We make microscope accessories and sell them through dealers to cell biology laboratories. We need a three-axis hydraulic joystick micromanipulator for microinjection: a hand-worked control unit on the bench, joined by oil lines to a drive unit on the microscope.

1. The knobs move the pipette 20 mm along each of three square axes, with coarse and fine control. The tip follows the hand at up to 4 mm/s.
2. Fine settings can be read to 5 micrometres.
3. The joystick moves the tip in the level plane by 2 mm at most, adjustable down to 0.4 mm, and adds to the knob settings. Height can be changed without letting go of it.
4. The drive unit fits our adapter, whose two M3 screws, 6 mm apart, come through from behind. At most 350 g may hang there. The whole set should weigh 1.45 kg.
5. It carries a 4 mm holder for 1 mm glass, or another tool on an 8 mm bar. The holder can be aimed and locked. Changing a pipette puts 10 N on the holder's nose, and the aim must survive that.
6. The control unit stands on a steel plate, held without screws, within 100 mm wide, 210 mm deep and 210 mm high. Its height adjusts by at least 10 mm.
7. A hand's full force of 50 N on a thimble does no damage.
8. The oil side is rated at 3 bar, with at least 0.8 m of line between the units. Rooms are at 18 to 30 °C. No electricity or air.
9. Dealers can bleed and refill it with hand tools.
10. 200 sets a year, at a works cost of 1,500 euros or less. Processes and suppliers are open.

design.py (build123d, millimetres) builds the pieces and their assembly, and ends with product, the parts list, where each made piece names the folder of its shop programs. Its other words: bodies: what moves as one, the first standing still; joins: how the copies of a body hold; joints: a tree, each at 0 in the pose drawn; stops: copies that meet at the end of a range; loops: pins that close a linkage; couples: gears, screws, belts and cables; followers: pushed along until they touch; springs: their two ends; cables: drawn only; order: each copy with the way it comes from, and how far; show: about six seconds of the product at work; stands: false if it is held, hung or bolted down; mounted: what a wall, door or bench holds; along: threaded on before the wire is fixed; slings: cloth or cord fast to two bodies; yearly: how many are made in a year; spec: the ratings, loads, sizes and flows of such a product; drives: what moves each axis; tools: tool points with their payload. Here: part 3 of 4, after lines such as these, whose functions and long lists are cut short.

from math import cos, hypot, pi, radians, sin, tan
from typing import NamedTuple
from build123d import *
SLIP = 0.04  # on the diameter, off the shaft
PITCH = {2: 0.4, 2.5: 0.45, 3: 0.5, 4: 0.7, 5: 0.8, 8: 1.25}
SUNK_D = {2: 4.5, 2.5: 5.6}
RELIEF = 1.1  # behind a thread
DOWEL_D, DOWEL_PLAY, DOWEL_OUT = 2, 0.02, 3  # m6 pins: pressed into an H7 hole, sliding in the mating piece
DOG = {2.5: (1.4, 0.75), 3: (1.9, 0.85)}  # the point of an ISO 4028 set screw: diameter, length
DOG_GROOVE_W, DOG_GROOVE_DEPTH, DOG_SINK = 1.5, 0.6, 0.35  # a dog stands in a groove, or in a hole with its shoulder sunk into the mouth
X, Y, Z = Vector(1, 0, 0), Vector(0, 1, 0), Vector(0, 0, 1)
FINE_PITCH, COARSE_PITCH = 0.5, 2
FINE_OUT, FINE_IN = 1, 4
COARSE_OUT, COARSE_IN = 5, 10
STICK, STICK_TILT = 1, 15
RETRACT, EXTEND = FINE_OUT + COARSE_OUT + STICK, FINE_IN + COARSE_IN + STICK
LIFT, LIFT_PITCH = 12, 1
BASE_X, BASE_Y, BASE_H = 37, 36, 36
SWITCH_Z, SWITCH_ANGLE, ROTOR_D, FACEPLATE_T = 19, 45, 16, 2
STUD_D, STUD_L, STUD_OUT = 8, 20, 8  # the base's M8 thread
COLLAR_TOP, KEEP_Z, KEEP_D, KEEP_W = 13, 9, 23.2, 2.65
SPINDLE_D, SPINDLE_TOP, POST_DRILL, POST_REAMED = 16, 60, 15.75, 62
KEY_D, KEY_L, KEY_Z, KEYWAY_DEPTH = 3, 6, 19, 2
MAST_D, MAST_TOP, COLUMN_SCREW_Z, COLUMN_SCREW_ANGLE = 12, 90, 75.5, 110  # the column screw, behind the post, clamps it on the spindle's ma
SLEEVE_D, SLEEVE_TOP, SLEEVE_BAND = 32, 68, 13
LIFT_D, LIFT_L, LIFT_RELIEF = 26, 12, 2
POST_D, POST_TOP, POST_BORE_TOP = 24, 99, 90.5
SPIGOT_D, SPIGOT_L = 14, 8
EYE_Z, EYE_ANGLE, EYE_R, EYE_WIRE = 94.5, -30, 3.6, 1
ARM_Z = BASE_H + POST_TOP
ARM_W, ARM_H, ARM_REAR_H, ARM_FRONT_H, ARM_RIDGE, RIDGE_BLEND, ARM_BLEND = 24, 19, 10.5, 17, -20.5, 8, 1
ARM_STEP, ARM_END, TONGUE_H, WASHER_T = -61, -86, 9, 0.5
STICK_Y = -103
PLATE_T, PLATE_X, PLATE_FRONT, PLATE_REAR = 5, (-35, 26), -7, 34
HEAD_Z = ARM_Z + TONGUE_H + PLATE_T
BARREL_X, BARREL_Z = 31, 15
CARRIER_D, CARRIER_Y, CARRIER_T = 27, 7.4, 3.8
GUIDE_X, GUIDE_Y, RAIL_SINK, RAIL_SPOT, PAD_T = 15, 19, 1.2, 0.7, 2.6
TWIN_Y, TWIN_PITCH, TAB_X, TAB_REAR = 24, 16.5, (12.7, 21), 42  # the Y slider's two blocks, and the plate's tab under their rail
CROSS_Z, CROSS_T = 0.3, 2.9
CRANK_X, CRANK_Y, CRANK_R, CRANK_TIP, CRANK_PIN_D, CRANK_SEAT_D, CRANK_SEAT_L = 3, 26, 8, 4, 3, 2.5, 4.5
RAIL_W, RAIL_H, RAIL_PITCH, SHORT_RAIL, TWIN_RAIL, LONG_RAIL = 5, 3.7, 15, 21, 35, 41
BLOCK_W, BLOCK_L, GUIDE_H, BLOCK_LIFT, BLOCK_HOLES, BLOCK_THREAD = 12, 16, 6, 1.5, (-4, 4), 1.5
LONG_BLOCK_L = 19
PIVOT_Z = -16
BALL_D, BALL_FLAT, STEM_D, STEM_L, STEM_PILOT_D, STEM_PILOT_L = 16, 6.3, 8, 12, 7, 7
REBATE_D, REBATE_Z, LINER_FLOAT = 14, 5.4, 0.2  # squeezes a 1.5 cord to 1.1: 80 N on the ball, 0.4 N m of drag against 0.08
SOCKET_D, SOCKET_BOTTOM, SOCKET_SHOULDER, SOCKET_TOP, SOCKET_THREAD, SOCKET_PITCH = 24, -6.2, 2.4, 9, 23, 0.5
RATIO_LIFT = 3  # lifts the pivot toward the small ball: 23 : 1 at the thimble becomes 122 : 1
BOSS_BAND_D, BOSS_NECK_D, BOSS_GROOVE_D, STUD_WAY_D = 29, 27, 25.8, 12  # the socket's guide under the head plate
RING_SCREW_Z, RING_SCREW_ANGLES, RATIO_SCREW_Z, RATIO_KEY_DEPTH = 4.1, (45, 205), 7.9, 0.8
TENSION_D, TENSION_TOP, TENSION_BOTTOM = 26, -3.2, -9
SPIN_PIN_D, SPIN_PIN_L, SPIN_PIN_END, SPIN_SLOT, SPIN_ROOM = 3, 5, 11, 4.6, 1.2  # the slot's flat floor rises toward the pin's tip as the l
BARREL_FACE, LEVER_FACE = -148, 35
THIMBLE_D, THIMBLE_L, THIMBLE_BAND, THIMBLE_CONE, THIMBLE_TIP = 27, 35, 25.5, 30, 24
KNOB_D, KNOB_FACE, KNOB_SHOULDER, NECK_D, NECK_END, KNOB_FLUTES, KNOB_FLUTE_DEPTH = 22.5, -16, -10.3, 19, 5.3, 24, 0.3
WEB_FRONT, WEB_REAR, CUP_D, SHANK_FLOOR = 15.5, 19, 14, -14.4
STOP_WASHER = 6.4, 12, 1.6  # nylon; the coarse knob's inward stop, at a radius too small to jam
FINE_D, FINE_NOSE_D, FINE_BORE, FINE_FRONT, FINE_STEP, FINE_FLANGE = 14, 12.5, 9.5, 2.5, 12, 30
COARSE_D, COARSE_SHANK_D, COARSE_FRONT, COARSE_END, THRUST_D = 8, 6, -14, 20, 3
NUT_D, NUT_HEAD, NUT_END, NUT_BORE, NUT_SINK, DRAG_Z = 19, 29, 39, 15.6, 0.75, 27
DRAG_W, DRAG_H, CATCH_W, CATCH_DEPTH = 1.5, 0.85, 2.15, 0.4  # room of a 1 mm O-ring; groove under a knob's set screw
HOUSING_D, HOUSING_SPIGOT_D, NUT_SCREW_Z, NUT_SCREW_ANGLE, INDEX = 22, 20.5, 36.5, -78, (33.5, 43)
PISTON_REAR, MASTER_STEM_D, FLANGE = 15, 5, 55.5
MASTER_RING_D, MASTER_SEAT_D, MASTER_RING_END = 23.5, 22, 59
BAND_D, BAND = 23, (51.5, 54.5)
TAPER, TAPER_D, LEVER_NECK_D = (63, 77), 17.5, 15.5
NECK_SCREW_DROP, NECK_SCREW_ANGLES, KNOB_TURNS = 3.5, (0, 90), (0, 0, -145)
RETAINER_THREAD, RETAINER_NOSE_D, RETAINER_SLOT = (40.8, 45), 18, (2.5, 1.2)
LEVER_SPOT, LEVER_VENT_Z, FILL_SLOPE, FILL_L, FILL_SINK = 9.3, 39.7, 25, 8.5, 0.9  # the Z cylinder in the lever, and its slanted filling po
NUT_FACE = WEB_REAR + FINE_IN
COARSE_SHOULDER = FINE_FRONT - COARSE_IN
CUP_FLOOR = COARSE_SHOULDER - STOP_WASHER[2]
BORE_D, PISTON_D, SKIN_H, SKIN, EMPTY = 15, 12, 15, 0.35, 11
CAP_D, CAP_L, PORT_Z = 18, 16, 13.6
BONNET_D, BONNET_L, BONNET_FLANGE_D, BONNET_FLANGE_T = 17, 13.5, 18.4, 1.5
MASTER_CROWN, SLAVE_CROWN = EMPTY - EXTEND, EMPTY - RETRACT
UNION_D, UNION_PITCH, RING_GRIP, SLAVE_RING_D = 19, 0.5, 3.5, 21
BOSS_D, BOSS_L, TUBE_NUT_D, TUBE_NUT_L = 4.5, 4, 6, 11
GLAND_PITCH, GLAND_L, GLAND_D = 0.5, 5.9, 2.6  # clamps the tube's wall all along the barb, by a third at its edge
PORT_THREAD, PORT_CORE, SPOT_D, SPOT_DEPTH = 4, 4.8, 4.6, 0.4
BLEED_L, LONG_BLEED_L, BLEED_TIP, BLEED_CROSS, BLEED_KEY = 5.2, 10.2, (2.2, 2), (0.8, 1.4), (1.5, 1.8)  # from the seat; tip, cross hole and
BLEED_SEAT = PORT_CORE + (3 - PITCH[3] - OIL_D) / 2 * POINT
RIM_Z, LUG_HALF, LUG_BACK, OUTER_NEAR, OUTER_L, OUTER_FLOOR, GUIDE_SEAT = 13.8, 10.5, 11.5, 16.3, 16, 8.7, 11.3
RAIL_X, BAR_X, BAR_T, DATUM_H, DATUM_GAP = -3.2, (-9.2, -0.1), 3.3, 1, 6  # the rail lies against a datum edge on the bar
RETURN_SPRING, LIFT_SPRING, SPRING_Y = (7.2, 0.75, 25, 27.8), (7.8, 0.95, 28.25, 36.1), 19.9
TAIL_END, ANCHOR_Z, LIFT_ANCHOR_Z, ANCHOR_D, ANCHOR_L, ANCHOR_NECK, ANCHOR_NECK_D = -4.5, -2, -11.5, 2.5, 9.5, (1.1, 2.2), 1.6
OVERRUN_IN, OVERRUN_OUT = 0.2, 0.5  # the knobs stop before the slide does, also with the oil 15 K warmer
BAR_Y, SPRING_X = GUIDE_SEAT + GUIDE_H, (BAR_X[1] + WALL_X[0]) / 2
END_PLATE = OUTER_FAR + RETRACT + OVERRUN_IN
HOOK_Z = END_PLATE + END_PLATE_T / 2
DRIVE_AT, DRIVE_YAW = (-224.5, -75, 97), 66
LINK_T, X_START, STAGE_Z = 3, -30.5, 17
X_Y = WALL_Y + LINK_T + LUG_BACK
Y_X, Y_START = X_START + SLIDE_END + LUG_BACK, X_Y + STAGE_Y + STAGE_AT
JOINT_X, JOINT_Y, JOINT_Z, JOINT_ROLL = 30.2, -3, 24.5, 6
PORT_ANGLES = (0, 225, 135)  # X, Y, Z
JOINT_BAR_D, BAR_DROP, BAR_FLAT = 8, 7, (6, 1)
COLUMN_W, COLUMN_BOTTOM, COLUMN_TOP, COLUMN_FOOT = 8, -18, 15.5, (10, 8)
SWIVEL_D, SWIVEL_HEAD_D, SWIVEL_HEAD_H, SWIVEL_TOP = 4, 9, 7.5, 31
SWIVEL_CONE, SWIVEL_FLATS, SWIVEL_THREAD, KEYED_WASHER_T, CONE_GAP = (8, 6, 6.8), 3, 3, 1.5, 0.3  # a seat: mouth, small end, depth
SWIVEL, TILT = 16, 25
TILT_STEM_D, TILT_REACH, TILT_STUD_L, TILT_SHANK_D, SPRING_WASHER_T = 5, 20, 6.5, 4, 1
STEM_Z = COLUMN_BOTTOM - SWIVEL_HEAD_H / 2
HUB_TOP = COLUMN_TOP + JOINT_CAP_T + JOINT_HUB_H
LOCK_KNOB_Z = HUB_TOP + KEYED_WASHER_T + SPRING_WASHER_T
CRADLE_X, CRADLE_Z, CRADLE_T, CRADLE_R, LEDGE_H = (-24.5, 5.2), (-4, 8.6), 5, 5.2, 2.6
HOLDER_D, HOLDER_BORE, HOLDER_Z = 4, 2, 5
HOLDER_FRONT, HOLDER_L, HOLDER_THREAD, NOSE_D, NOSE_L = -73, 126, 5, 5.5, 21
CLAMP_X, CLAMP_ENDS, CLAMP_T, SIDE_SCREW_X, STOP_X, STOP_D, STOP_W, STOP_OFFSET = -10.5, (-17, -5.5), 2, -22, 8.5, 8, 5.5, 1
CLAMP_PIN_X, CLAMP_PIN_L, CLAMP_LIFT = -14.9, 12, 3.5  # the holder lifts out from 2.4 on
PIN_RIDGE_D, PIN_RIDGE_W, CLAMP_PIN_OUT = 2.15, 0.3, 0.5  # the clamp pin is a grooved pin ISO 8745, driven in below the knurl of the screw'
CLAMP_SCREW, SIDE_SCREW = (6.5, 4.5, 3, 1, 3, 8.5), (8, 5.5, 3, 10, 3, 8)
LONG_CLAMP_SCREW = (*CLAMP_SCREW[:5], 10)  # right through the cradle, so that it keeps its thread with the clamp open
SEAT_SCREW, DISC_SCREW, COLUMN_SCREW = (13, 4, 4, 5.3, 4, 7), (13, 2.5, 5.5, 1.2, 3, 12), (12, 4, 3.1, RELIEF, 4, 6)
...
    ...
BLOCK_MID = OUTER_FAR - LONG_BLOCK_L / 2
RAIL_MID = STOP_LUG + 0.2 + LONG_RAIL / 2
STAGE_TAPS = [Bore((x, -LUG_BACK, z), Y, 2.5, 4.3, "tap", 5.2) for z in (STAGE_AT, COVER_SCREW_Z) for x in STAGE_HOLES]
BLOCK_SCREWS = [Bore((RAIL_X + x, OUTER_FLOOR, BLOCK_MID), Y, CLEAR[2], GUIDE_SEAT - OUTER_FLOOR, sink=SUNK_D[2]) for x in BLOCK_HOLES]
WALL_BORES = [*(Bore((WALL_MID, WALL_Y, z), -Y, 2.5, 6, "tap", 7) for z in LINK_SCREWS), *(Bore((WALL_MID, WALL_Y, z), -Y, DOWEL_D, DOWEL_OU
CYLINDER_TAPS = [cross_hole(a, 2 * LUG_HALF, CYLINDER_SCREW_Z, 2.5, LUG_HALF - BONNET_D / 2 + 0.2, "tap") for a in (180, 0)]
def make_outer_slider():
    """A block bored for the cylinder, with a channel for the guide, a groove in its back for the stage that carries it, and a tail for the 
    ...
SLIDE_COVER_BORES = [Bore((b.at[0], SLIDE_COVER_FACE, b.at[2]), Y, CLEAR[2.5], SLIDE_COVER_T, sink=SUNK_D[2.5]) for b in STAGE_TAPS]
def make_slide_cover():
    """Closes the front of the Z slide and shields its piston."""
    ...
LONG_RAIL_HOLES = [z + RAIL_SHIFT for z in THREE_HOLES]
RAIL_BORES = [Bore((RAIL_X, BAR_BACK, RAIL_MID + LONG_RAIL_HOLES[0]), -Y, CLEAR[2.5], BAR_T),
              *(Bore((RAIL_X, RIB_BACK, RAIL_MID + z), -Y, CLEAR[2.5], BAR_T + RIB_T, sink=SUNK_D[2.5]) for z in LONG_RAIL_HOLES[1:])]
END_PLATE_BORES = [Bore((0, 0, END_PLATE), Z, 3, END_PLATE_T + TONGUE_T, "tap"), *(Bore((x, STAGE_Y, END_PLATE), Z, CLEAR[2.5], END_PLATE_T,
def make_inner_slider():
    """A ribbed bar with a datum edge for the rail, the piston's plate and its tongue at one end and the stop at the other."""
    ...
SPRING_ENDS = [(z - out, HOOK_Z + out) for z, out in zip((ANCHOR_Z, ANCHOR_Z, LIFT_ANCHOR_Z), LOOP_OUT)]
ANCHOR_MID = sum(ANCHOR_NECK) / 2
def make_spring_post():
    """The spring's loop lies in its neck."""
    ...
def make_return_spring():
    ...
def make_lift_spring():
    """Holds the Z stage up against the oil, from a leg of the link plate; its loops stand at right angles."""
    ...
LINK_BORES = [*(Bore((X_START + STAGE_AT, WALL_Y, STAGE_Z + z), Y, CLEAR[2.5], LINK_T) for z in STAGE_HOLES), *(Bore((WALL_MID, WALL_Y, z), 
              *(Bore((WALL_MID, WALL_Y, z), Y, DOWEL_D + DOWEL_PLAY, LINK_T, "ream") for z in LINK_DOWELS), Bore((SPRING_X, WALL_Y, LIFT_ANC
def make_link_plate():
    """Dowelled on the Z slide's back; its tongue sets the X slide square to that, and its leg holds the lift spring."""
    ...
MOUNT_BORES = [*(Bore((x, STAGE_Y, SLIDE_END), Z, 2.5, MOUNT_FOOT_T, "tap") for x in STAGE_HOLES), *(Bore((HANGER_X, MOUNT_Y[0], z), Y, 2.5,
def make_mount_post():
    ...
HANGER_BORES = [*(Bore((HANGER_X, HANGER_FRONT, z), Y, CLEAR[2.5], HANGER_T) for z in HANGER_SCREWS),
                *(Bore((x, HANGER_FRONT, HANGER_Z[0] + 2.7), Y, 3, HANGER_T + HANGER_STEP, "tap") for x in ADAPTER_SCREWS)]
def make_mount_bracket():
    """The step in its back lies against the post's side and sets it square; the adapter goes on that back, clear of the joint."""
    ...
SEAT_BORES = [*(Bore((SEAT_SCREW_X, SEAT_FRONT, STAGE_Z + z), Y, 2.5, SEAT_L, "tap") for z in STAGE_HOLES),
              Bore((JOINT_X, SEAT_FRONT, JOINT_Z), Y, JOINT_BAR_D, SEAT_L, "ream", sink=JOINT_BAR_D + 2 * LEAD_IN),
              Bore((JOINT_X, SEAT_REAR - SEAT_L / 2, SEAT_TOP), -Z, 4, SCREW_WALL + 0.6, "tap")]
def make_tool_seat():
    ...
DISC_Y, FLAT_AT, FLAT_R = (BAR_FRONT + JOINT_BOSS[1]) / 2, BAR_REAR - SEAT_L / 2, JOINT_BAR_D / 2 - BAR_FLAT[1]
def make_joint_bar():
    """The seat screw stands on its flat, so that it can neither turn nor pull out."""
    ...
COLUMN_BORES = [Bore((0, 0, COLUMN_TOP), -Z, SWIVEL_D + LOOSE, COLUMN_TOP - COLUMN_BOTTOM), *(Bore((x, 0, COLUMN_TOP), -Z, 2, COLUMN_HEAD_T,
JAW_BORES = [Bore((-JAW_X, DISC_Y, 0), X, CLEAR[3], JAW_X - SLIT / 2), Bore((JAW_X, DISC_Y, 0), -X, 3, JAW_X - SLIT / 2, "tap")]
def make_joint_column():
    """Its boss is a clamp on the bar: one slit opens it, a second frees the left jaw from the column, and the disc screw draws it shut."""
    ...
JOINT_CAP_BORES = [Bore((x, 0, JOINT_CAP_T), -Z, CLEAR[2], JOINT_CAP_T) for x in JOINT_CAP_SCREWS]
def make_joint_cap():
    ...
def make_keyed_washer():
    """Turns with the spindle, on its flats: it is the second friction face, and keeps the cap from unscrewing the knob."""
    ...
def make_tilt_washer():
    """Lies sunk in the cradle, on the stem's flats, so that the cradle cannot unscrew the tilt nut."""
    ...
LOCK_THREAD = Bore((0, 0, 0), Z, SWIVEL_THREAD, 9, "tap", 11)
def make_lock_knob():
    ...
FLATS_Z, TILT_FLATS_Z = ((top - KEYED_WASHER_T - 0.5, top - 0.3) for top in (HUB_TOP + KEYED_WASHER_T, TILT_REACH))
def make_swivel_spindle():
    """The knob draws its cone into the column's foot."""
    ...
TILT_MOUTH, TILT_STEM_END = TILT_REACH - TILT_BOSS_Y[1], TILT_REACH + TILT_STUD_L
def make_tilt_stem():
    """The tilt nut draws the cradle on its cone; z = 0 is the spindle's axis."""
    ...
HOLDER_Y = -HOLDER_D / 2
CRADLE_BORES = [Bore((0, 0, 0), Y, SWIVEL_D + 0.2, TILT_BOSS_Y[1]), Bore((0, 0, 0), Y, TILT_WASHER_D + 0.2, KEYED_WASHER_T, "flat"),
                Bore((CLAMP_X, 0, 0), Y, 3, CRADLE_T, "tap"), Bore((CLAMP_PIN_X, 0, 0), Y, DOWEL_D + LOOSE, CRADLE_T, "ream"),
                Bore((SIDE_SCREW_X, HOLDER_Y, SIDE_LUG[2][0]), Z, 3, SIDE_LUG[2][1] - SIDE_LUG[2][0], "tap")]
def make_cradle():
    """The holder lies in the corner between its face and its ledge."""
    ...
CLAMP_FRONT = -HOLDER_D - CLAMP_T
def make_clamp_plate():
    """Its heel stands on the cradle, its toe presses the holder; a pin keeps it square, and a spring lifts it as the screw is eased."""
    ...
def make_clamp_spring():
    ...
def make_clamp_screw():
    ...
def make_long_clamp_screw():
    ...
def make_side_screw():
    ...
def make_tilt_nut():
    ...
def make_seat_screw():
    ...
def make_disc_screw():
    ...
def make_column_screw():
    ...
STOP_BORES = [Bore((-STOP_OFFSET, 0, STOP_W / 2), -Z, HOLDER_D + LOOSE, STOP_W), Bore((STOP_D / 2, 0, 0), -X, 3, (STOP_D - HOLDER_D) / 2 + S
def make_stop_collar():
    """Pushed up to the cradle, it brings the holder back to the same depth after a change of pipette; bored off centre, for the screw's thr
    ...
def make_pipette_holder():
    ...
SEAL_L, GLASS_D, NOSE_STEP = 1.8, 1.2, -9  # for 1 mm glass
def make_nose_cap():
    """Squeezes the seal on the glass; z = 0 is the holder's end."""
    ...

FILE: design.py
def make_pipette_seal():
    with BuildPart() as seal:
        revolve(section((1, -SEAL_L), (3.4, -SEAL_L), (3.4, 0.3), (1, 0.3)), Axis.Z)
    return seal.part


# ======================================================================== Standard parts


def hex_socket(top, across, depth):
    with BuildSketch(Plane.XY.offset(top - depth)) as sketch:
        RegularPolygon(across / 2, 6, major_radius=False)
    return sketch.sketch


def make_cap_screw(d, length):
    head, key = {2: (3.8, 1.5), 2.5: (4.5, 2), 3: (5.5, 2.5)}[d]
    with BuildPart() as screw:
        revolve(section((0, -length), (d, -length, 0.12 * d), (d, 0), (head, 0), (head, d, 0.08 * d), (0, d)), Axis.Z)
        extrude(hex_socket(d, key, 0.55 * d), d, mode=Mode.SUBTRACT)
    return screw.part


def make_sunk_screw(d, length):
    with BuildPart() as screw:
        revolve(section((0, -length), (d, -length, 0.1 * d), (d, (d - SUNK_D[d]) / 2), (SUNK_D[d], 0), (0, 0)), Axis.Z)
        extrude(hex_socket(0, 0.62 * d, 0.44 * d), d, mode=Mode.SUBTRACT)
    return screw.part


def make_set_screw(d, length):
    with BuildPart() as screw:
        revolve(section((0, -length), (d, -length, 0.12 * d), (d, 0), (0, 0)), Axis.Z)
        extrude(hex_socket(0, d / 2, 0.39 * length), length, mode=Mode.SUBTRACT)
    return screw.part


def make_dog_screw(d, length):
    dog_d, dog_l = DOG[d]
    with BuildPart() as screw:
        revolve(section((0, -length), (dog_d, -length), (dog_d, dog_l - length), (d, dog_l - length + (d - dog_d) / 2), (d, 0), (0, 0)), Axis.Z)
        extrude(hex_socket(0, d / 2, 0.39 * length), length, mode=Mode.SUBTRACT)
    return screw.part


def make_dowel(d, length):
    with BuildPart() as pin:
        revolve(section((0, 0), (d, 0, 0.1 * d), (d, length, 0.1 * d), (0, length)), Axis.Z)
    return pin.part


def make_grooved_pin(d, length):
    """Its ridges rise from its middle to its end and bite in the hole; the plain half slides."""
    end = length - 0.1 * d
    with BuildPart() as ridge:
        with BuildSketch(Plane.XZ):
            Polygon((0, length / 2), (d / 2, length / 2), (PIN_RIDGE_D / 2, end), (0, end), align=None)
        extrude(amount=PIN_RIDGE_W / 2, both=True)
    with BuildPart() as pin:
        add(make_dowel(d, length))
        with PolarLocations(0, 3):
            add(ridge.part)
    return pin.part


def make_ball(d):
    with BuildPart() as ball:
        Sphere(d / 2)
    return ball.part


def make_o_ring(bore, cord):
    with BuildPart() as ring:
        Torus((bore + cord) / 2, cord / 2)
    return ring.part


def make_washer(bore, d, thickness):
    with BuildPart() as washer:
        revolve(section((bore, 0), (d, 0), (d, thickness), (bore, thickness)), Axis.Z)
    return washer.part


def rail_section(play):
    with BuildSketch(Plane.YZ) as sketch:
        Rectangle(RAIL_W + 2 * play, RAIL_H + 4 * play, align=(Align.CENTER, Align.MIN))
        with Locations([(y, RAIL_H - 1.1) for y in half(RAIL_W)]):
            Circle(0.6 - play, mode=Mode.SUBTRACT)
    return sketch.sketch


def rail_bores(holes):
    return [Bore((x, 0, 0), Z, 2.5, RAIL_H, "tap") for x in holes]


BLOCK_BORES = [Bore((0, y, GUIDE_H), -Z, 2, BLOCK_THREAD, "tap", BLOCK_THREAD + 0.8) for y in BLOCK_HOLES]


def make_rail(length, holes):
    with BuildPart() as rail:
        extrude(rail_section(0), length / 2, both=True)
        cut(rail_bores(holes))
    return rail.part


def make_guide_block(length):
    with BuildPart() as guide:
        block(half(length), half(BLOCK_W), (BLOCK_LIFT, GUIDE_H))
        extrude(rail_section(0.02), length, both=True, mode=Mode.SUBTRACT)
        cut(BLOCK_BORES)
    return guide.part


# ======================================================================== Places

STAND = Pos(0, 0, BASE_H)
SWITCH = Location(Plane((BASE_X / 2, 0, SWITCH_Z), x_dir=Y, z_dir=X))
ARM = Pos(0, 0, ARM_Z)
HEAD = Pos(0, STICK_Y, HEAD_Z)
PIVOT = HEAD * Pos(0, 0, PIVOT_Z)
KNOB_SETS = [*(Pos(side * BARREL_X, BARREL_FACE, HEAD_Z + BARREL_Z) * Rot(-90, 0, 0) for side in (-1, 1)), Pos(0, STICK_Y, LEVER_FACE)]  # X, Y, Z
MASTERS = [place * Pos(0, 0, FLANGE) for place in KNOB_SETS]
COARSE = [place * Rot(0, 0, angle) for place, angle in zip(KNOB_SETS, KNOB_TURNS)]
LEVER_BARB = MASTERS[2] * facing((0, LEVER_SPOT, PORT_Z), Y)
X_GUIDE, Y_GUIDE = (HEAD * Pos(x, y, -RAIL_SINK) * Rot(0, 0, 90) for x, y in ((-GUIDE_X, GUIDE_Y), (GUIDE_X, TWIN_Y)))
CROSS_GUIDE = HEAD * Pos(0, 0, CROSS_Z + CROSS_T)

DRIVE = Pos(*DRIVE_AT) * Rot(0, 0, DRIVE_YAW)
SLIDES = [DRIVE * Location(Plane((X_START, X_Y, STAGE_Z), x_dir=-Z, z_dir=X)), DRIVE * Location(Plane((Y_X, Y_START, STAGE_Z), x_dir=-Z, z_dir=-Y)), DRIVE]  # X, Y, Z
SLAVES = [place * Location(Plane((0, 0, RIM_Z), x_dir=radial(angle), z_dir=-Z)) for place, angle in zip(SLIDES, PORT_ANGLES)]
BARBS = [place * facing((CAP_D / 2 - SPOT_DEPTH, 0, PORT_Z), X) for place in SLAVES]
BLEEDERS = [place * facing(Vector(b.at) + b.along * (BLEED_SEAT + b.core - PORT_CORE), -b.along)
            for place, b in zip((*MASTERS[:2], KNOB_SETS[2], *SLAVES), (MASTER_PORTS[0], MASTER_PORTS[0], LEVER_PORTS[2], *[SLAVE_PORTS[2]] * 3))]
BAR = DRIVE * Pos(JOINT_X, JOINT_Y, JOINT_Z)
JOINT = BAR * Rot(0, JOINT_ROLL, 0) * Pos(0, 0, BAR_DROP)
SWIVELLED = JOINT * Rot(0, 0, SWIVEL)
TILT_STEM = SWIVELLED * facing((0, 0, STEM_Z), -Y)
CRADLE = SWIVELLED * Pos(0, -TILT_REACH, STEM_Z) * Rot(0, -TILT, 0)
HOLDER = CRADLE * facing((HOLDER_FRONT, HOLDER_Y, HOLDER_Z), X)
STOP = CRADLE * Location(Plane((STOP_X, HOLDER_Y, HOLDER_Z), x_dir=Z, z_dir=X))


def guide_at(z):
    return Location(Plane((RAIL_X, BAR_Y, z), x_dir=Z, z_dir=-Y))


def screw_in(bore, sunk=0):
    """The place of a screw whose head bears on this hole's mouth, or lies so far under it."""
    return facing(Vector(bore.at) + bore.along * sunk, -bore.along)


def screw_out(bore):
    """The place of a screw whose head bears on this hole's far end."""
    return facing(Vector(bore.at) + bore.along * bore.depth, bore.along)


def set_on(bore, shaft_d, outer_d, length):
    """The place of a set screw in this radial hole, with its tip on the shaft."""
    return screw_in(bore, (outer_d - shaft_d) / 2 - length)


def dog_in(bore, shaft_d, outer_d, length, sunk=DOG_SINK):
    """The place of a set screw whose point stands in a dog seat of the shaft."""
    return set_on(bore, shaft_d - 2 * (sunk + DOG[bore.d][1]), outer_d, length)


def tip_on(bore, shaft_d, outer_d):
    """The place of a thumbscrew in this radial hole, with its tip on the shaft."""
    return screw_in(bore, (outer_d - shaft_d) / 2)


if __name__ == "__main__":
    thimble, coarse_knob, coarse_screw, fine_screw, fine_nut = make_thimble(), make_coarse_knob(), make_coarse_screw(), make_fine_screw(), make_fine_nut()
    barrel_housing, master_ring, master_piston, master_cap, tube_nut = make_barrel_housing(), make_master_ring(), make_master_piston(), make_master_cap(), make_tube_nut()
    bonnet, slave_cap, slave_ring, slave_piston, barb, liner = make_bonnet(), make_slave_cap(), make_slave_ring(), make_slave_piston(), make_barb_fitting(), make_liner()
    master_diaphragm, slave_diaphragm, slave_bonnet, clamp_screw = make_diaphragm(MASTER_CROWN), make_diaphragm(SLAVE_CROWN), make_slave_bonnet(), make_clamp_screw()
    outer_slider, inner_slider, spring, short_block, long_block = make_outer_slider(), make_inner_slider(), make_return_spring(), make_guide_block(BLOCK_L), make_guide_block(LONG_BLOCK_L)
    short_rail, long_rail = make_rail(SHORT_RAIL, half(RAIL_PITCH)), make_rail(LONG_RAIL, LONG_RAIL_HOLES)
    m2x6, m25x6, m25x8, m25x10, m3x14 = (make_cap_screw(*size) for size in ((2, 6), (2.5, 6), (2.5, 8), (2.5, 10), (3, 14)))

    sunk2x4, sunk25x6, sunk25x8, sunk25x10, sunk25x18 = (make_sunk_screw(*size) for size in ((2, 4), (2.5, 6), (2.5, 8), (2.5, 10), (2.5, 18)))
    set2x2, set2x6, set25x4, set4x5 = (make_set_screw(*size) for size in ((2, 2), (2, 6), (2.5, 4), (4, 5)))
    dog25x3, dog3x5, dowel2x6, dowel2x8 = make_dog_screw(2.5, 3), make_dog_screw(3, 5), make_dowel(DOWEL_D, 2 * DOWEL_OUT), make_dowel(DOWEL_D, PLATE_T + DOWEL_OUT)
    stop_washer, spring_washer = make_washer(*STOP_WASHER), make_washer(3.1, 5.6, SPRING_WASHER_T)
    drag_ring, coarse_ring, washer = make_o_ring(20, 1), make_o_ring(7.5, 1), make_washer(3.2, 7, WASHER_T)
    spring_post, thrust_ball, bleed_screw = make_spring_post(), make_ball(THRUST_D), make_bleed_screw()

    assembly = Compound(children=[
        Pos(0, 0, 0) * make_base_body(),  # Base body-1
        SWITCH * make_base_plate(),  # Base plate-1
        SWITCH * Rot(0, 0, -SWITCH_ANGLE) * make_base_switch(),  # Base switch-1
        STAND * Pos(0, 0, STUD_L - STUD_OUT) * make_set_screw(STUD_D, STUD_L),  # Stud-1
        STAND * make_foot(),  # Foot-1
        STAND * make_post(),  # Post-1
        STAND * facing((0, SPINDLE_D / 2 - KEYWAY_DEPTH + 0.2, KEY_Z), Y) * make_dowel(KEY_D, KEY_L),  # Key pin-1
        STAND * make_sleeve(),  # Sleeve-1
        *[STAND * set_on(b, KEEP_D + 0.4, SLEEVE_D, 4) * set25x4 for b in SLEEVE_BORES],  # Sleeve screw
        STAND * Location(Plane(POST_BORES[1].at, x_dir=Z, z_dir=radial(EYE_ANGLE))) * make_tube_eye(),  # Tube eye-1
        STAND * tip_on(POST_BORES[2], MAST_D, POST_D) * make_column_screw(),  # Column screw-1
        ARM * make_arm(),  # Arm-1
        *[ARM * set_on(b, SPIGOT_D - SLIP, ARM_W, 5) * set4x5 for b in ARM_SET_SCREWS],  # Arm set screw
        *[ARM * screw_in(b) * washer for b in ARM_BORES],  # Washer
        *[ARM * screw_in(b, -WASHER_T) * m3x14 for b in ARM_BORES],  # Arm screw
        HEAD * make_head_plate(),  # Head plate-1
        *[HEAD * screw_out(b) * Pos(0, 0, -PLATE_T - DOWEL_OUT) * dowel2x8 for b in PLATE_DOWELS],  # Bracket dowel
        HEAD * make_left_bracket(),  # Left bracket-1
        HEAD * make_right_bracket(),  # Right bracket-1
        *[HEAD * screw_in(bracket_bores(side)[0]) * m25x10 for side in (-1, 1)],  # Bracket screw
        *[HEAD * screw_in(bracket_bores(side)[1], -PLATE_T) * m25x8 for side in (-1, 1)],  # Cap screw
        *[place * short_rail for place in (X_GUIDE, CROSS_GUIDE)],  # Head rail
        *[place * long_block for place in (X_GUIDE, CROSS_GUIDE)],  # Head block
        Y_GUIDE * make_rail(TWIN_RAIL, THREE_HOLES),  # Twin rail-1
        *[Y_GUIDE * Pos(x, 0, 0) * short_block for x in half(TWIN_PITCH)],  # Twin block
        *[HEAD * screw_in(b, RAIL_SPOT) * m25x6 for b in RAIL_SPOTS],  # Rail screw
        HEAD * make_x_slider(),  # X slider-1
        HEAD * make_y_slider(),  # Y slider-1
        HEAD * make_cross_slider(),  # Cross slider-1
        *[HEAD * screw_in(b) * sunk2x4 for b in (*pad_bores(-1), *pad_bores(1), *NOSE_BORES)],  # Slider screw
        *[HEAD * screw_in(b) * sunk25x6 for b in CROSS_BORES[:2]],  # Cross screw
        HEAD * Pos(CRANK_X, CRANK_Y, CROSS_Z) * make_bell_crank(),  # Bell crank-1
        HEAD * Pos(CRANK_X, CRANK_Y, 0) * make_crank_pin(),  # Crank pin-1
        HEAD * make_head_cover(),  # Head cover-1
        *[HEAD * screw_in(b) * sunk25x18 for b in COVER_BORES],  # Cover screw
        PIVOT * make_ball_stud(),  # Ball stud-1
        PIVOT * make_socket(),  # Socket-1
        PIVOT * facing((0, SPIN_PIN_END, 0), -Y) * make_dowel(SPIN_PIN_D, SPIN_PIN_L),  # Dowel-1
        *[PIVOT * Rot(angle, 0, 0) * liner for angle in (0, 180)],  # Liner
        PIVOT * make_pivot_ball(),  # Pivot ball-1
        PIVOT * Pos(0, 0, (TENSION_FLOOR - REBATE_Z) / 2) * make_o_ring(15, 1.5),  # Friction ring-1
        PIVOT * make_tension_ring(),  # Tension ring-1
        PIVOT * make_ratio_ring(),  # Ratio ring-1
        *[PIVOT * screw_in(b) * set2x2 for b in RATIO_BORES],  # Ring screw
        KNOB_SETS[2] * make_lever_body(),  # Lever body-1
        *[KNOB_SETS[2] * dog_in(b, STEM_PILOT_D - SLIP, LEVER_NECK_D, 5) * dog3x5 for b in NECK_TAPS],  # Lever screw
        KNOB_SETS[2] * make_retaining_ring(),  # Retaining ring-1
        KNOB_SETS[2] * set_on(BAND_TAP, BONNET_D - SLIP, BAND_D, 3) * make_set_screw(2, 3),  # Band screw-1
        *[place * barrel_housing for place in KNOB_SETS[:2]],  # Barrel housing
        *[place * master_ring for place in KNOB_SETS[:2]],  # Master ring
        *[HEAD * set_on(carrier_tap(side), MASTER_SEAT_D - SLIP - 2 * DOG_GROOVE_DEPTH, CARRIER_D, 3) * dog25x3 for side in (-1, 1)],  # Carrier screw
        *[place * fine_nut for place in KNOB_SETS],  # Fine nut
        *[place * dog_in(HOUSING_BORES[0], NUT_D - SLIP, HOUSING_D, 3, NUT_SINK) * dog25x3 for place in KNOB_SETS],  # Nut screw
        *[place * Pos(0, 0, DRAG_Z) * drag_ring for place in KNOB_SETS],  # Drag ring
        *[place * fine_screw for place in KNOB_SETS],  # Fine screw
        *[place * thimble for place in KNOB_SETS],  # Thimble
        *[place * set_on(THIMBLE_BORES[0], FINE_NOSE_D - 2 * CATCH_DEPTH, THIMBLE_D, 6) * set2x6 for place in KNOB_SETS],  # Knob screw
        *[place * coarse_screw for place in COARSE],  # Coarse screw
        *[place * Pos(0, 0, COARSE_DRAG_Z) * coarse_ring for place in KNOB_SETS],  # Coarse ring
        *[place * Pos(0, 0, CUP_FLOOR) * stop_washer for place in COARSE],  # Stop washer
        *[place * coarse_knob for place in COARSE],  # Coarse knob
        *[place * set_on(KNOB_BORES[0], COARSE_SHANK_D - 2 * CATCH_DEPTH, KNOB_D, 6) * set2x6 for place in COARSE],  # Knob screw
        *[place * Pos(0, 0, THRUST_Z) * thrust_ball for place in KNOB_SETS],  # Thrust ball
        *[place * master_piston for place in KNOB_SETS],  # Master piston
        *[place * bonnet for place in MASTERS],  # Bonnet
        *[place * slave_bonnet for place in SLAVES],  # Slave bonnet
        *[place * master_diaphragm for place in MASTERS],  # Master diaphragm
        *[place * master_cap for place in MASTERS[:2]],  # Master cap
        *[place * Pos(0, 0, CAP_L) * tube_nut for place in MASTERS[:2]],  # Tube nut
        *[place * bleed_screw for place in BLEEDERS[:3] + BLEEDERS[4:]],  # Bleed screw
        BLEEDERS[3] * make_long_bleed_screw(),  # Long bleed screw-1
        BLEEDERS[3] * Pos(0, 0, BLEED_SEAT) * make_bleed_cap(),  # Bleed cap-1
        *[place * slave_diaphragm for place in SLAVES],  # Slave diaphragm
        *[place * slave_cap for place in SLAVES],  # Slave cap
        *[place * slave_ring for place in SLAVES],  # Slave ring
        *[place * barb for place in (*BARBS, LEVER_BARB)],  # Barb fitting
        *[place * slave_piston for place in SLIDES],  # Slave piston
        *[place * outer_slider for place in SLIDES],  # Outer slider
        *[place * inner_slider for place in SLIDES],  # Inner slider
        *[place * guide_at(RAIL_MID) * long_rail for place in SLIDES],  # Slide rail
        *[place * guide_at(BLOCK_MID) * long_block for place in SLIDES],  # Slide block
        *[place * screw_in(b) * sunk2x4 for place in SLIDES for b in BLOCK_SCREWS],  # Slider screw
        *[place * screw_in(RAIL_BORES[0]) * m25x6 for place in SLIDES],  # Rail screw
        *[place * screw_in(b) * sunk25x10 for place in SLIDES for b in RAIL_BORES[1:]],  # Rib screw
        *[place * set_on(b, BONNET_D - SLIP - 2 * DOG_GROOVE_DEPTH, 2 * LUG_HALF, 3) * dog25x3 for place in SLIDES for b in CYLINDER_TAPS],  # Cylinder screw
        *[place * facing((SPRING_X - ANCHOR_MID, SPRING_Y, ANCHOR_Z), X) * spring_post for place in SLIDES[:2]],  # Spring post
        *[place * facing((SPRING_X, SPRING_Y - ANCHOR_MID, LIFT_ANCHOR_Z), Y) * spring_post for place in SLIDES[2:]],  # Spring post
        *[place * facing((SPRING_X + ANCHOR_MID, SPRING_Y, HOOK_Z), -X) * spring_post for place in SLIDES],  # Spring post
        *[place * Pos(SPRING_X, SPRING_Y, foot) * Rot(0, 0, 90) * spring for place, (foot, _) in zip(SLIDES[:2], SPRING_ENDS)],  # Return spring
        DRIVE * Pos(SPRING_X, SPRING_Y, SPRING_ENDS[2][0]) * make_lift_spring(),  # Lift spring-1
        *[place * screw_in(b) * sunk25x8 for place in SLIDES for b in END_PLATE_BORES[1:]],  # Stage screw
        DRIVE * make_slide_cover(),  # Slide cover-1
        *[DRIVE * screw_in(b) * sunk25x6 for b in SLIDE_COVER_BORES],  # Slide cover screw
        DRIVE * make_link_plate(),  # Link plate-1
        *[DRIVE * screw_in(b, DOWEL_OUT) * dowel2x6 for b in WALL_BORES[2:]],  # Link dowel
        *[DRIVE * screw_in(b) * m25x6 for b in LINK_BORES[:2]],  # Link screw
        *[DRIVE * screw_out(b) * m25x8 for b in LINK_BORES[2:4]],  # Cap screw
        DRIVE * make_mount_post(),  # Mount post-1
        DRIVE * make_mount_bracket(),  # Mount bracket-1
        *[DRIVE * screw_in(b) * m25x8 for b in HANGER_BORES[:2]],  # Cap screw
        DRIVE * make_tool_seat(),  # Tool seat-1
        BAR * Pos(0, FLAT_AT, FLAT_R) * make_seat_screw(),  # Seat screw-1
        BAR * Rot(-90, 0, 0) * make_joint_bar(),  # Joint bar-1
        JOINT * make_joint_column(),  # Joint column-1
        JOINT * screw_in(JAW_BORES[0], DISC_SCREW[5]) * make_disc_screw(),  # Disc screw-1
        JOINT * Pos(0, 0, COLUMN_TOP) * make_joint_cap(),  # Joint cap-1
        *[JOINT * Pos(0, 0, COLUMN_TOP) * screw_in(b) * m2x6 for b in JOINT_CAP_BORES],  # Joint screw
        SWIVELLED * make_swivel_spindle(),  # Swivel spindle-1
        SWIVELLED * Pos(0, 0, HUB_TOP) * make_keyed_washer(),  # Keyed washer-1
        JOINT * Pos(0, 0, LOCK_KNOB_Z) * make_lock_knob(),  # Lock knob-1
        TILT_STEM * make_tilt_stem(),  # Tilt stem-1
        CRADLE * make_cradle(),  # Cradle-1
        TILT_STEM * Pos(0, 0, TILT_REACH - KEYED_WASHER_T) * make_tilt_washer(),  # Tilt washer-1
        TILT_STEM * Pos(0, 0, TILT_REACH) * spring_washer,  # Spring washer-1
        SWIVELLED * Pos(0, 0, HUB_TOP + KEYED_WASHER_T) * spring_washer,  # Spring washer-2
        TILT_STEM * Pos(0, 0, TILT_REACH + SPRING_WASHER_T) * make_tilt_nut(),  # Tilt nut-1
        CRADLE * make_clamp_plate(),  # Clamp plate-1
        CRADLE * facing((CLAMP_PIN_X, CLAMP_FRONT - CLAMP_PIN_OUT + CLAMP_PIN_L, 0), -Y) * make_grooved_pin(DOWEL_D, CLAMP_PIN_L),  # Clamp pin-1
        CRADLE * facing((CLAMP_X, 0, 0), -Y) * make_clamp_spring(),  # Clamp spring-1
        CRADLE * facing((CLAMP_X, CLAMP_FRONT + LONG_CLAMP_SCREW[3] + LONG_CLAMP_SCREW[5], 0), -Y) * make_long_clamp_screw(),  # Long clamp screw-1
        CRADLE * facing((SIDE_SCREW_X, HOLDER_Y, HOLDER_Z - HOLDER_D / 2), -Z) * make_side_screw(),  # Side screw-1
        HOLDER * make_pipette_holder(),  # Pipette holder-1
        HOLDER * make_pipette_seal(),  # Pipette seal-1
        HOLDER * make_nose_cap(),  # Nose cap-1
        STOP * Pos(STOP_OFFSET, 0, 0) * make_stop_collar(),  # Stop collar-1
        STOP * facing((HOLDER_D / 2, 0, 0), X) * clamp_screw,  # Clamp screw-1
        HEAD * tip_on(RATIO_TAP, SOCKET_D - 2 * RATIO_KEY_DEPTH, BOSS_BAND_D) * clamp_screw,  # Clamp screw-2
    ])


# ======================================================================== Product

ALUMINIUM, BRASS, STAINLESS = "aluminium 6061-T6", "brass C360", "stainless steel 303"
BLACK, SILVER, IVORY, BRIGHT = "#141416 anodised", "aluminium", "#dcd9d0 paint", "stainless steel"
BASE = "switchable magnetic base 37 x 36 x 36, M8, 320 N"
HEAD_GUIDE, TWIN_GUIDE, SLIDE_GUIDE = (f"miniature ball guide size 5, {blocks}, tapped rail {length}" for blocks, length in (("long block", SHORT_RAIL), ("two blocks", TWIN_RAIL), ("long block", LONG_RAIL)))
DIAPHRAGM = f"rolling diaphragm {BORE_D} x {PISTON_D} x {SKIN_H}, NBR on polyester fabric"
AXES = "x", "y", "z"


def made(name, material, finish, *threads):
    return {name: {"folder": name.lower().replace(" ", "_"), "material": material, "finish": finish, **({"threads": list(threads)} if threads else {})}}


def copies(name, *numbers):
    return [f"{name}-{n}" for n in numbers]


def each(number, *names):
    return [f"{name}-{number}" for name in names]


def spot(place, x=0, y=0, z=0):
    return [round(v, 3) for v in (place * Pos(x, y, z)).position]


def way(place, along=Z):
    return [round(v, 5) for v in (place * Pos(along)).position - place.position]


def put(names, place, along, travel):
    return {"put": [names] if isinstance(names, str) else names, "from": way(place, along), "travel": travel}


def thumb_thread(sizes):
    _, _, neck_d, _, d, length = sizes
    return thread(True, d, PITCH[d], 0, length - RELIEF * (neck_d > d))


def cap_thread(male, start, end):
    return thread(male, UNION_D, UNION_PITCH, start, end)


def stud_thread(flats, end):
    return thread(True, SWIVEL_THREAD, PITCH[SWIVEL_THREAD], end, flats[1] + RELIEF)


def dog_screw(d, length, grams):
    dog_d, dog_l = DOG[d]
    return {"bought": f"dog-point set screw ISO 4028 M{d} x {length}", "material": "stainless steel 304", "finish": BRIGHT, "grams": grams,
            "threads": [thread(True, d, PITCH[d], 0, dog_l - length + (d - dog_d) / 2)]}


PIECES = {
    "Base body": {"bought": BASE, "material": "mild steel S235", "finish": "#351f2c paint", "grams": 270, "threads": [thread(False, STUD_D, PITCH[STUD_D], BASE_H, BASE_H - STUD_OUT - 0.5)]},
    "Base plate": {"bought": BASE, "material": "aluminium", "finish": "#285d8f paint", "grams": 5},
    "Base switch": {"bought": BASE, "material": "ferrite and plastic", "finish": "black plastic", "grams": 38},
    **made("Foot", ALUMINIUM, "#3a3a3c anodised", *threads_of([STUD_TAP])),  # hard-anodised, as the post is
    **made("Post", ALUMINIUM, "#3a3a3c anodised", thread(True, LIFT_D, LIFT_PITCH, POST_BOTTOM, POST_BOTTOM + LIFT_L), *threads_of(POST_BORES)),
    **made("Sleeve", ALUMINIUM, IVORY, thread(False, LIFT_D, LIFT_PITCH, POST_BOTTOM, LIFT_TOP), *threads_of(SLEEVE_BORES)),
    **made("Arm", ALUMINIUM, IVORY, *threads_of(ARM_SET_SCREWS)),
    **made("Head plate", ALUMINIUM, BLACK, *threads_of([*PLATE_BORES, RATIO_TAP])),
    **made("Left bracket", ALUMINIUM, BLACK, *threads_of(bracket_bores(-1))),
    **made("Right bracket", ALUMINIUM, BLACK, *threads_of(bracket_bores(1))),
    **made("X slider", ALUMINIUM, BLACK, *threads_of([carrier_tap(-1)])),
    **made("Y slider", ALUMINIUM, BLACK, *threads_of([carrier_tap(1)])),
    **made("Cross slider", BRASS, "brass"),
    **made("Bell crank", STAINLESS, BRIGHT),
    **made("Crank pin", BRASS, "brass"),
    **made("Head cover", ALUMINIUM, "#4a484c anodised"),
    **made("Ball stud", BRASS, "brass"),
    **made("Pivot ball", STAINLESS, BRIGHT),
    **made("Liner", "acetal (POM)", "white plastic"),
    **made("Socket", STAINLESS, BRIGHT, thread(True, SOCKET_THREAD, SOCKET_PITCH, SOCKET_BOTTOM, SOCKET_RELIEF)),
    **made("Ratio ring", ALUMINIUM, SILVER, thread(False, SOCKET_THREAD, SOCKET_PITCH, RATIO_WEB, SOCKET_SHOULDER), *threads_of(RATIO_BORES)),
    **made("Tension ring", BRASS, "chrome", thread(False, SOCKET_THREAD, SOCKET_PITCH, TENSION_TOP, TENSION_RELIEF)),
    **made("Lever body", ALUMINIUM, BLACK, cap_thread(False, *LEVER_THREAD), *threads_of([*LEVER_PORTS, *NECK_TAPS, BAND_TAP, *HOUSING_BORES])),
    **made("Retaining ring", BRASS, "brass", cap_thread(True, *RETAINER_THREAD)),
    **made("Barrel housing", ALUMINIUM, BLACK, *threads_of(HOUSING_BORES)),
    **made("Thimble", ALUMINIUM, SILVER, *threads_of(THIMBLE_BORES)),
    **made("Coarse knob", ALUMINIUM, BLACK, *threads_of(KNOB_BORES)),
    **made("Coarse screw", STAINLESS, BRIGHT, thread(True, COARSE_D, COARSE_PITCH, COARSE_SHOULDER, COARSE_RELIEF)),
    **made("Fine screw", BRASS, "brass", thread(True, FINE_D, FINE_PITCH, WEB_REAR, FINE_RELIEF), thread(False, COARSE_D, COARSE_PITCH, FINE_FRONT, FINE_STEP)),
    **made("Fine nut", STAINLESS, BRIGHT, thread(False, FINE_D, FINE_PITCH, NUT_FACE, NUT_STEP)),

    **made("Master ring", ALUMINIUM, BLACK, cap_thread(False, MASTER_RING_END, FLANGE)),
    **made("Master piston", "stainless steel 420", BRIGHT),
    **made("Master cap", ALUMINIUM, BLACK, cap_thread(True, 0, RING_GRIP), thread(True, BOSS_D, GLAND_PITCH, CAP_L + RELIEF, CAP_L + BOSS_L), *threads_of(MASTER_PORTS)),
    **made("Tube nut", ALUMINIUM, BLACK, thread(False, BOSS_D, GLAND_PITCH, 0, BOSS_L + 0.5)),
    **made("Bonnet", ALUMINIUM, BLACK),
    **made("Slave bonnet", ALUMINIUM, BLACK),
    **made("Slave cap", ALUMINIUM, BLACK, cap_thread(True, 0, RING_GRIP), *threads_of(SLAVE_PORTS)),
    **made("Slave ring", ALUMINIUM, BLACK, cap_thread(False, RING_GRIP, 0)),
    **made("Slave piston", "aluminium 7075-T6", "#3a3a3c anodised", thread(True, 3, PITCH[3], END_PLATE + RELIEF, SLAVE_STUD_END)),
    **made("Outer slider", ALUMINIUM, BLACK, *threads_of(STAGE_TAPS + WALL_BORES + CYLINDER_TAPS)),
    **made("Slide cover", ALUMINIUM, BLACK),
    **made("Inner slider", ALUMINIUM, BLACK, *threads_of(END_PLATE_BORES)),
    **made("Spring post", STAINLESS, BRIGHT),
    **made("Return spring", "spring steel", "blackened steel"),
    **made("Lift spring", "spring steel", "blackened steel"),
    **made("Clamp spring", "stainless steel 304", BRIGHT),
    **made("Link plate", ALUMINIUM, BLACK),
    **made("Mount post", ALUMINIUM, BLACK, *threads_of(MOUNT_BORES)),
    **made("Mount bracket", ALUMINIUM, BLACK, *threads_of(HANGER_BORES)),
    **made("Tool seat", ALUMINIUM, BLACK, *threads_of(SEAT_BORES)),
    **made("Joint bar", STAINLESS, BRIGHT),
    **made("Joint column", ALUMINIUM, BLACK, *threads_of(COLUMN_BORES + JAW_BORES)),
    **made("Joint cap", ALUMINIUM, BLACK),
    **made("Keyed washer", STAINLESS, BRIGHT),
    **made("Tilt washer", STAINLESS, BRIGHT),
    **made("Lock knob", ALUMINIUM, BLACK, *threads_of([LOCK_THREAD])),
    **made("Swivel spindle", STAINLESS, BRIGHT, stud_thread(FLATS_Z, SWIVEL_TOP)),
    **made("Tilt stem", STAINLESS, BRIGHT, stud_thread(TILT_FLATS_Z, TILT_STEM_END)),
    **made("Cradle", ALUMINIUM, BLACK, *threads_of(CRADLE_BORES)),
    **made("Clamp plate", BRASS, "chrome"),
    **made("Clamp screw", BRASS, "chrome", thumb_thread(CLAMP_SCREW)),
    **made("Long clamp screw", BRASS, "chrome", thumb_thread(LONG_CLAMP_SCREW)),
    **made("Side screw", BRASS, "chrome", thumb_thread(SIDE_SCREW)),
    **made("Tilt nut", BRASS, "chrome", *threads_of([CAP_NUT_THREAD])),
    **made("Seat screw", BRASS, "chrome", thumb_thread(SEAT_SCREW)),
    **made("Disc screw", BRASS, "chrome", thumb_thread(DISC_SCREW)),
    **made("Column screw", BRASS, "chrome", thumb_thread(COLUMN_SCREW)),
    **made("Bleed screw", STAINLESS, BRIGHT, thread(True, 3, PITCH[3], BLEED_TIP[1], BLEED_L)),
    **made("Long bleed screw", STAINLESS, BRIGHT, thread(True, 3, PITCH[3], BLEED_TIP[1], LONG_BLEED_L)),
    **made("Bleed cap", STAINLESS, BRIGHT, *threads_of([CAP_NUT_THREAD])),
    **made("Stop collar", BRASS, "chrome", *threads_of(STOP_BORES)),
    **made("Pipette holder", "stainless steel 304", BRIGHT, thread(True, HOLDER_D, GLAND_PITCH, 0, HOLDER_THREAD + 1)),
    **made("Nose cap", STAINLESS, BRIGHT, thread(False, HOLDER_D, GLAND_PITCH, HOLDER_THREAD, -0.8)),
    "Head rail": {"bought": HEAD_GUIDE, "material": "stainless steel 420", "finish": BRIGHT, "grams": 2.5, "threads": threads_of(rail_bores(half(RAIL_PITCH)))},
    "Head block": {"bought": HEAD_GUIDE, "material": "stainless steel 420", "finish": BRIGHT, "grams": 4.2, "threads": threads_of(BLOCK_BORES)},
    "Twin rail": {"bought": TWIN_GUIDE, "material": "stainless steel 420", "finish": BRIGHT, "grams": 4.2, "threads": threads_of(rail_bores(THREE_HOLES))},
    "Twin block": {"bought": TWIN_GUIDE, "material": "stainless steel 420", "finish": BRIGHT, "grams": 3.5, "threads": threads_of(BLOCK_BORES)},
    "Slide rail": {"bought": SLIDE_GUIDE, "material": "stainless steel 420", "finish": BRIGHT, "grams": 5, "threads": threads_of(rail_bores(LONG_RAIL_HOLES))},
    "Slide block": {"bought": SLIDE_GUIDE, "material": "stainless steel 420", "finish": BRIGHT, "grams": 4.2, "threads": threads_of(BLOCK_BORES)},
    # Master and slave take the same diaphragm, drawn rolled to two depths
    "Master diaphragm": {"bought": f"{DIAPHRAGM}, master", "material": "rubber NBR", "finish": "black rubber", "grams": 0.4},
    "Slave diaphragm": {"bought": f"{DIAPHRAGM}, slave", "material": "rubber NBR", "finish": "black rubber", "grams": 0.4},
    "Barb fitting": {"bought": "barb fitting M3 with gasket, for tube 2.5 x 1.5", "material": "brass", "finish": "chrome", "grams": 0.5, "threads": [thread(True, 3, PITCH[3], 0, -2.8)]},
    "Tube eye": {"bought": "screw eye M2.5 x 4", "material": "stainless steel 304", "finish": BRIGHT, "grams": 0.4, "threads": [thread(True, 2.5, PITCH[2.5], 0, -4)]},
    "Pipette seal": {"bought": "silicone gasket for 1 mm glass", "material": "silicone", "finish": "white rubber", "grams": 0.02},
    "Cap screw": {"bought": "ISO4762 M2.5x8", "finish": BRIGHT},
    **{name: dog_screw(2.5, 3, 0.07) for name in ("Nut screw", "Carrier screw", "Cylinder screw")},
    "Lever screw": dog_screw(3, 5, 0.2),
    "Clamp pin": {"bought": "half-length taper grooved pin ISO 8745 2 x 12", "material": "stainless steel 303", "finish": BRIGHT, "grams": 0.3},
    "Spring washer": {"bought": "split spring washer DIN 7980 M3", "material": "stainless spring steel 301", "finish": BRIGHT, "grams": 0.1},
    **{name: {"bought": size, "material": "rubber NBR"} for name, size in {"Drag ring": "ORING 20x1", "Coarse ring": "ORING 7.5x1", "Friction ring": "ORING 15x1.5"}.items()},
    **{name: {"bought": size} for name, size in {
        "Thrust ball": "BALL 3", "Key pin": "ISO2338 3x6", "Dowel": "ISO2338 3x5", "Bracket dowel": "ISO2338 2x8", "Link dowel": "ISO2338 2x6",
        "Washer": "ISO7089 M3", "Stop washer": "NYLON M6", "Stud": "ISO4026 M8x20", "Sleeve screw": "ISO4026 M2.5x4", "Arm set screw": "ISO4026 M4x5", "Ring screw": "ISO4026 M2x2",
        "Band screw": "ISO4026 M2x3", "Knob screw": "ISO4026 M2x6", "Arm screw": "ISO4762 M3x14", "Bracket screw": "ISO4762 M2.5x10",
        "Link screw": "ISO4762 M2.5x6", "Rail screw": "ISO4762 M2.5x6", "Joint screw": "ISO4762 M2x6", "Slider screw": "ISO10642 M2x4", "Cross screw": "ISO10642 M2.5x6", "Stage screw": "ISO10642 M2.5x8",
        "Rib screw": "ISO10642 M2.5x10", "Cover screw": "ISO10642 M2.5x18", "Slide cover screw": "ISO10642 M2.5x6"}.items()},
}


def master(n):
    return each(n, "Bonnet", "Master diaphragm", "Bleed screw")


def cartridge(n):
    return [*master(n), *each(n, "Master ring", "Master cap", "Tube nut", "Carrier screw")]


def fine_nut_set(n):
    return each(n, "Fine nut", "Nut screw", "Drag ring")


SLAVE_BLEEDERS = {1: ["Long bleed screw-1", "Bleed cap-1"], 2: ["Bleed screw-4"], 3: ["Bleed screw-5"]}
SLIDE_SPRINGS = {1: "Return spring-1", 2: "Return spring-2", 3: "Lift spring-1"}


def outer_half(n):
    return [*each(n, "Outer slider", "Slide block", "Slave bonnet", "Slave cap", "Slave ring", "Barb fitting", "Spring post"), SLIDE_SPRINGS[n], *SLAVE_BLEEDERS[n],
            *copies("Cylinder screw", 2 * n - 1, 2 * n), *copies("Slider screw", 2 * n + 7, 2 * n + 8)]


def inner_half(n):
    return [*each(n, "Inner slider", "Slide rail", "Slave piston", "Slave diaphragm"), f"Spring post-{n + 3}", f"Rail screw-{n + 5}", *copies("Rib screw", 2 * n - 1, 2 * n), *copies("Stage screw", 2 * n - 1, 2 * n)]


BODIES = {
    "frame": ["Base body-1", "Base plate-1", "Stud-1", "Foot-1", "Mount bracket-1", "Mount post-1", *copies("Cap screw", 5, 6), *inner_half(3)],
    "switch": ["Base switch-1"],
    "sleeve": ["Sleeve-1", *copies("Sleeve screw", 1, 2)],
    "head": [*each(1, "Post", "Key pin", "Column screw", "Tube eye", "Arm", "Head plate", "Left bracket", "Right bracket", "Crank pin", "Head cover", "Head rail", "Twin rail"), "Clamp screw-2", "Rail screw-5",
             *(c for n in (1, 2, 3, 4) for c in each(n, "Arm screw", "Washer", "Rail screw", "Bracket dowel")),
             *(c for n in (1, 2) for c in each(n, "Arm set screw", "Bracket screw", "Cap screw", "Cover screw", "Barrel housing") + fine_nut_set(n))],
    "ratio ring": ["Ratio ring-1", *copies("Ring screw", 1, 2)],
    "socket": [*each(1, "Socket", "Dowel", "Friction ring", "Tension ring"), *copies("Liner", 1, 2)],
    "lever": [*each(1, "Pivot ball", "Lever body", "Retaining ring", "Band screw"), "Barb fitting-4", *copies("Lever screw", 1, 2), *fine_nut_set(3), *master(3)],
    "x slider": ["X slider-1", "Head block-1", *copies("Slider screw", 1, 2), *cartridge(1)],
    "y slider": ["Y slider-1", *copies("Twin block", 1, 2), "Head block-2", *copies("Slider screw", *range(3, 9)), *cartridge(2)],
    "cross slider": ["Cross slider-1", "Head rail-2", "Ball stud-1", *copies("Cross screw", 1, 2)],
    "crank": ["Bell crank-1"],
    **{f"{a} thimble": each(n, "Fine screw", "Thimble", "Knob screw") for n, a in enumerate(AXES, 1)},
    **{f"{a} knob": [*each(n, "Coarse screw", "Coarse ring", "Coarse knob", "Stop washer", "Thrust ball"), f"Knob screw-{n + 3}"] for n, a in enumerate(AXES, 1)},
    **{f"{a} piston": [f"Master piston-{n}"] for n, a in enumerate(AXES, 1)},
    "z stage": [*outer_half(3), "Link plate-1", "Slide cover-1", *copies("Slide cover screw", 1, 2, 3, 4),
                *(c for n in (1, 2) for c in each(n, "Link screw", "Link dowel")), *copies("Cap screw", 3, 4), *outer_half(1)],
    "x stage": [*inner_half(1), *outer_half(2)],
    "y stage": [*inner_half(2), *each(1, "Tool seat", "Seat screw", "Joint bar")],
    "column": [*each(1, "Joint column", "Disc screw", "Joint cap"), *copies("Joint screw", 1, 2)],
    "spindle": [*each(1, "Swivel spindle", "Keyed washer", "Lock knob", "Tilt stem", "Tilt washer", "Tilt nut"), *copies("Spring washer", 1, 2)],
    "holder": [*each(1, "Cradle", "Clamp spring", "Side screw", "Pipette holder", "Pipette seal", "Nose cap", "Stop collar"), "Clamp screw-1"],
    "clamp screw": ["Long clamp screw-1"],
    "clamp plate": each(1, "Clamp plate", "Clamp pin"),
}

MASTER_BODIES = "x slider", "y slider", "lever"
SLAVE_BODIES = ("z stage", "x stage"), ("x stage", "y stage"), ("z stage", "frame")  # cylinder, piston
WORLD = Location()
FINE_RANGE, COARSE_RANGE = [-360 * FINE_OUT / FINE_PITCH, 360 * FINE_IN / FINE_PITCH], [-360 * COARSE_OUT / COARSE_PITCH, 360 * COARSE_IN / COARSE_PITCH]
STROKE = [-RETRACT - OVERRUN_IN, EXTEND + OVERRUN_OUT]
CRANK = HEAD * Pos(CRANK_X, CRANK_Y, CROSS_Z + CROSS_T / 2)
CLAMP = CRADLE * Pos(CLAMP_X, 0, 0)


def joint(name, kind, on, moves, place, along, limits=None, **more):
    return {"name": name, "type": kind, "on": on, "moves": moves, "at": spot(place), "axis": way(place, along), **({"range": limits} if limits else {}), **more}


JOINTS = [
    joint("magnet", "hinge", "frame", "switch", SWITCH, Z, [0, 90], holds_by=["Base switch-1", "Base body-1"]),
    joint("sleeve", "hinge", "frame", "sleeve", STAND, Z, [-360 * LIFT / LIFT_PITCH, 0]),
    joint("height", "slide", "frame", "head", STAND, Z, [0, LIFT], holds_by=["Column screw-1", "Foot-1"]),
    # The second clamp screw, eased half a turn, keys the socket while the ratio ring lifts it; tight, it keeps the setting
    joint("ratio ring", "hinge", "head", "ratio ring", PIVOT, Z, [-360 * RATIO_LIFT / SOCKET_PITCH, 0]),
    joint("ratio", "slide", "head", "socket", PIVOT, Z, [0, RATIO_LIFT], holds_by=["Clamp screw-2", "Socket-1"]),
    joint("stick", "ball", "socket", "lever", PIVOT, Z, {"tilt": [-STICK_TILT, STICK_TILT], "lean": [-STICK_TILT, STICK_TILT], "turn": [0, 0]}, holds_by=["Liner-2", "Pivot ball-1"]),
    joint("y slider", "slide", "head", "y slider", Y_GUIDE, X),
    joint("cross slider", "slide", "y slider", "cross slider", CROSS_GUIDE, X),
    joint("crank", "hinge", "head", "crank", CRANK, Z),
    joint("x slider", "slide", "head", "x slider", X_GUIDE, X),
    *(j for n, (a, place, housing, cylinder) in enumerate(zip(AXES, KNOB_SETS, ("head", "head", "lever"), MASTER_BODIES), 1) for j in (
        joint(f"{a} fine", "screw", housing, f"{a} thimble", place, Z, FINE_RANGE, pitch=FINE_PITCH, holds_by=each(n, "Drag ring", "Thimble")),
        joint(f"{a} coarse", "screw", f"{a} thimble", f"{a} knob", place, Z, COARSE_RANGE, pitch=COARSE_PITCH, holds_by=each(n, "Coarse ring", "Fine screw")),
        joint(f"{a} piston", "slide", cylinder, f"{a} piston", place, Z, [-RETRACT, EXTEND]))),
    joint("z", "slide", "frame", "z stage", SLIDES[2], -Z, STROKE),
    joint("x", "slide", "z stage", "x stage", SLIDES[0], Z, STROKE),
    joint("y", "slide", "x stage", "y stage", SLIDES[1], Z, STROKE),
    joint("roll", "hinge", "y stage", "column", BAR * Pos(0, DISC_Y, 0), Y, [-42, 48], holds_by=["Joint column-1", "Joint bar-1"]),
    joint("swivel", "hinge", "column", "spindle", JOINT, Z, [-35, 80], holds_by=["Swivel spindle-1", "Joint column-1"]),
    joint("tilt", "hinge", "spindle", "holder", CRADLE, Y, holds_by=["Tilt stem-1", "Cradle-1"]),
    joint("clamp screw", "screw", "holder", "clamp screw", CLAMP, Y, [-360 * CRADLE_T / PITCH[3], 0], pitch=PITCH[3], comes_out=True),
    joint("clamp", "slide", "holder", "clamp plate", CLAMP, -Y, [0, CLAMP_LIFT]),
]

STOPS = [
    *({"joint": "height", "at": at, "between": ["Key pin-1", "Foot-1"]} for at in (0, LIFT)),
    {"joint": "ratio", "at": 0, "between": ["Socket-1", "Ratio ring-1"]}, {"joint": "ratio", "at": RATIO_LIFT, "between": ["Socket-1", "Head plate-1"]},
    {"joint": "clamp", "at": 0, "between": ["Clamp plate-1", "Pipette holder-1"]},
    *({"joint": f"stick.{turn}", "at": at, "between": ["Pivot ball-1", "Tension ring-1"]} for turn in ("tilt", "lean") for at in (-STICK_TILT, STICK_TILT)),
    *({"joint": name, "at": at, "between": each(n, *pair)} for n, a in enumerate(AXES, 1) for name, at, pair in (
        (f"{a} fine", FINE_RANGE[0], ("Fine screw", "Fine nut")), (f"{a} fine", FINE_RANGE[1], ("Thimble", "Fine nut")),
        (f"{a} coarse", COARSE_RANGE[0], ("Coarse screw", "Fine screw")), (f"{a} coarse", COARSE_RANGE[1], ("Stop washer", "Fine screw")),
        (a, STROKE[0], ("Inner slider", "Outer slider")), (a, STROKE[1], ("Inner slider", "Slide block")))),
]
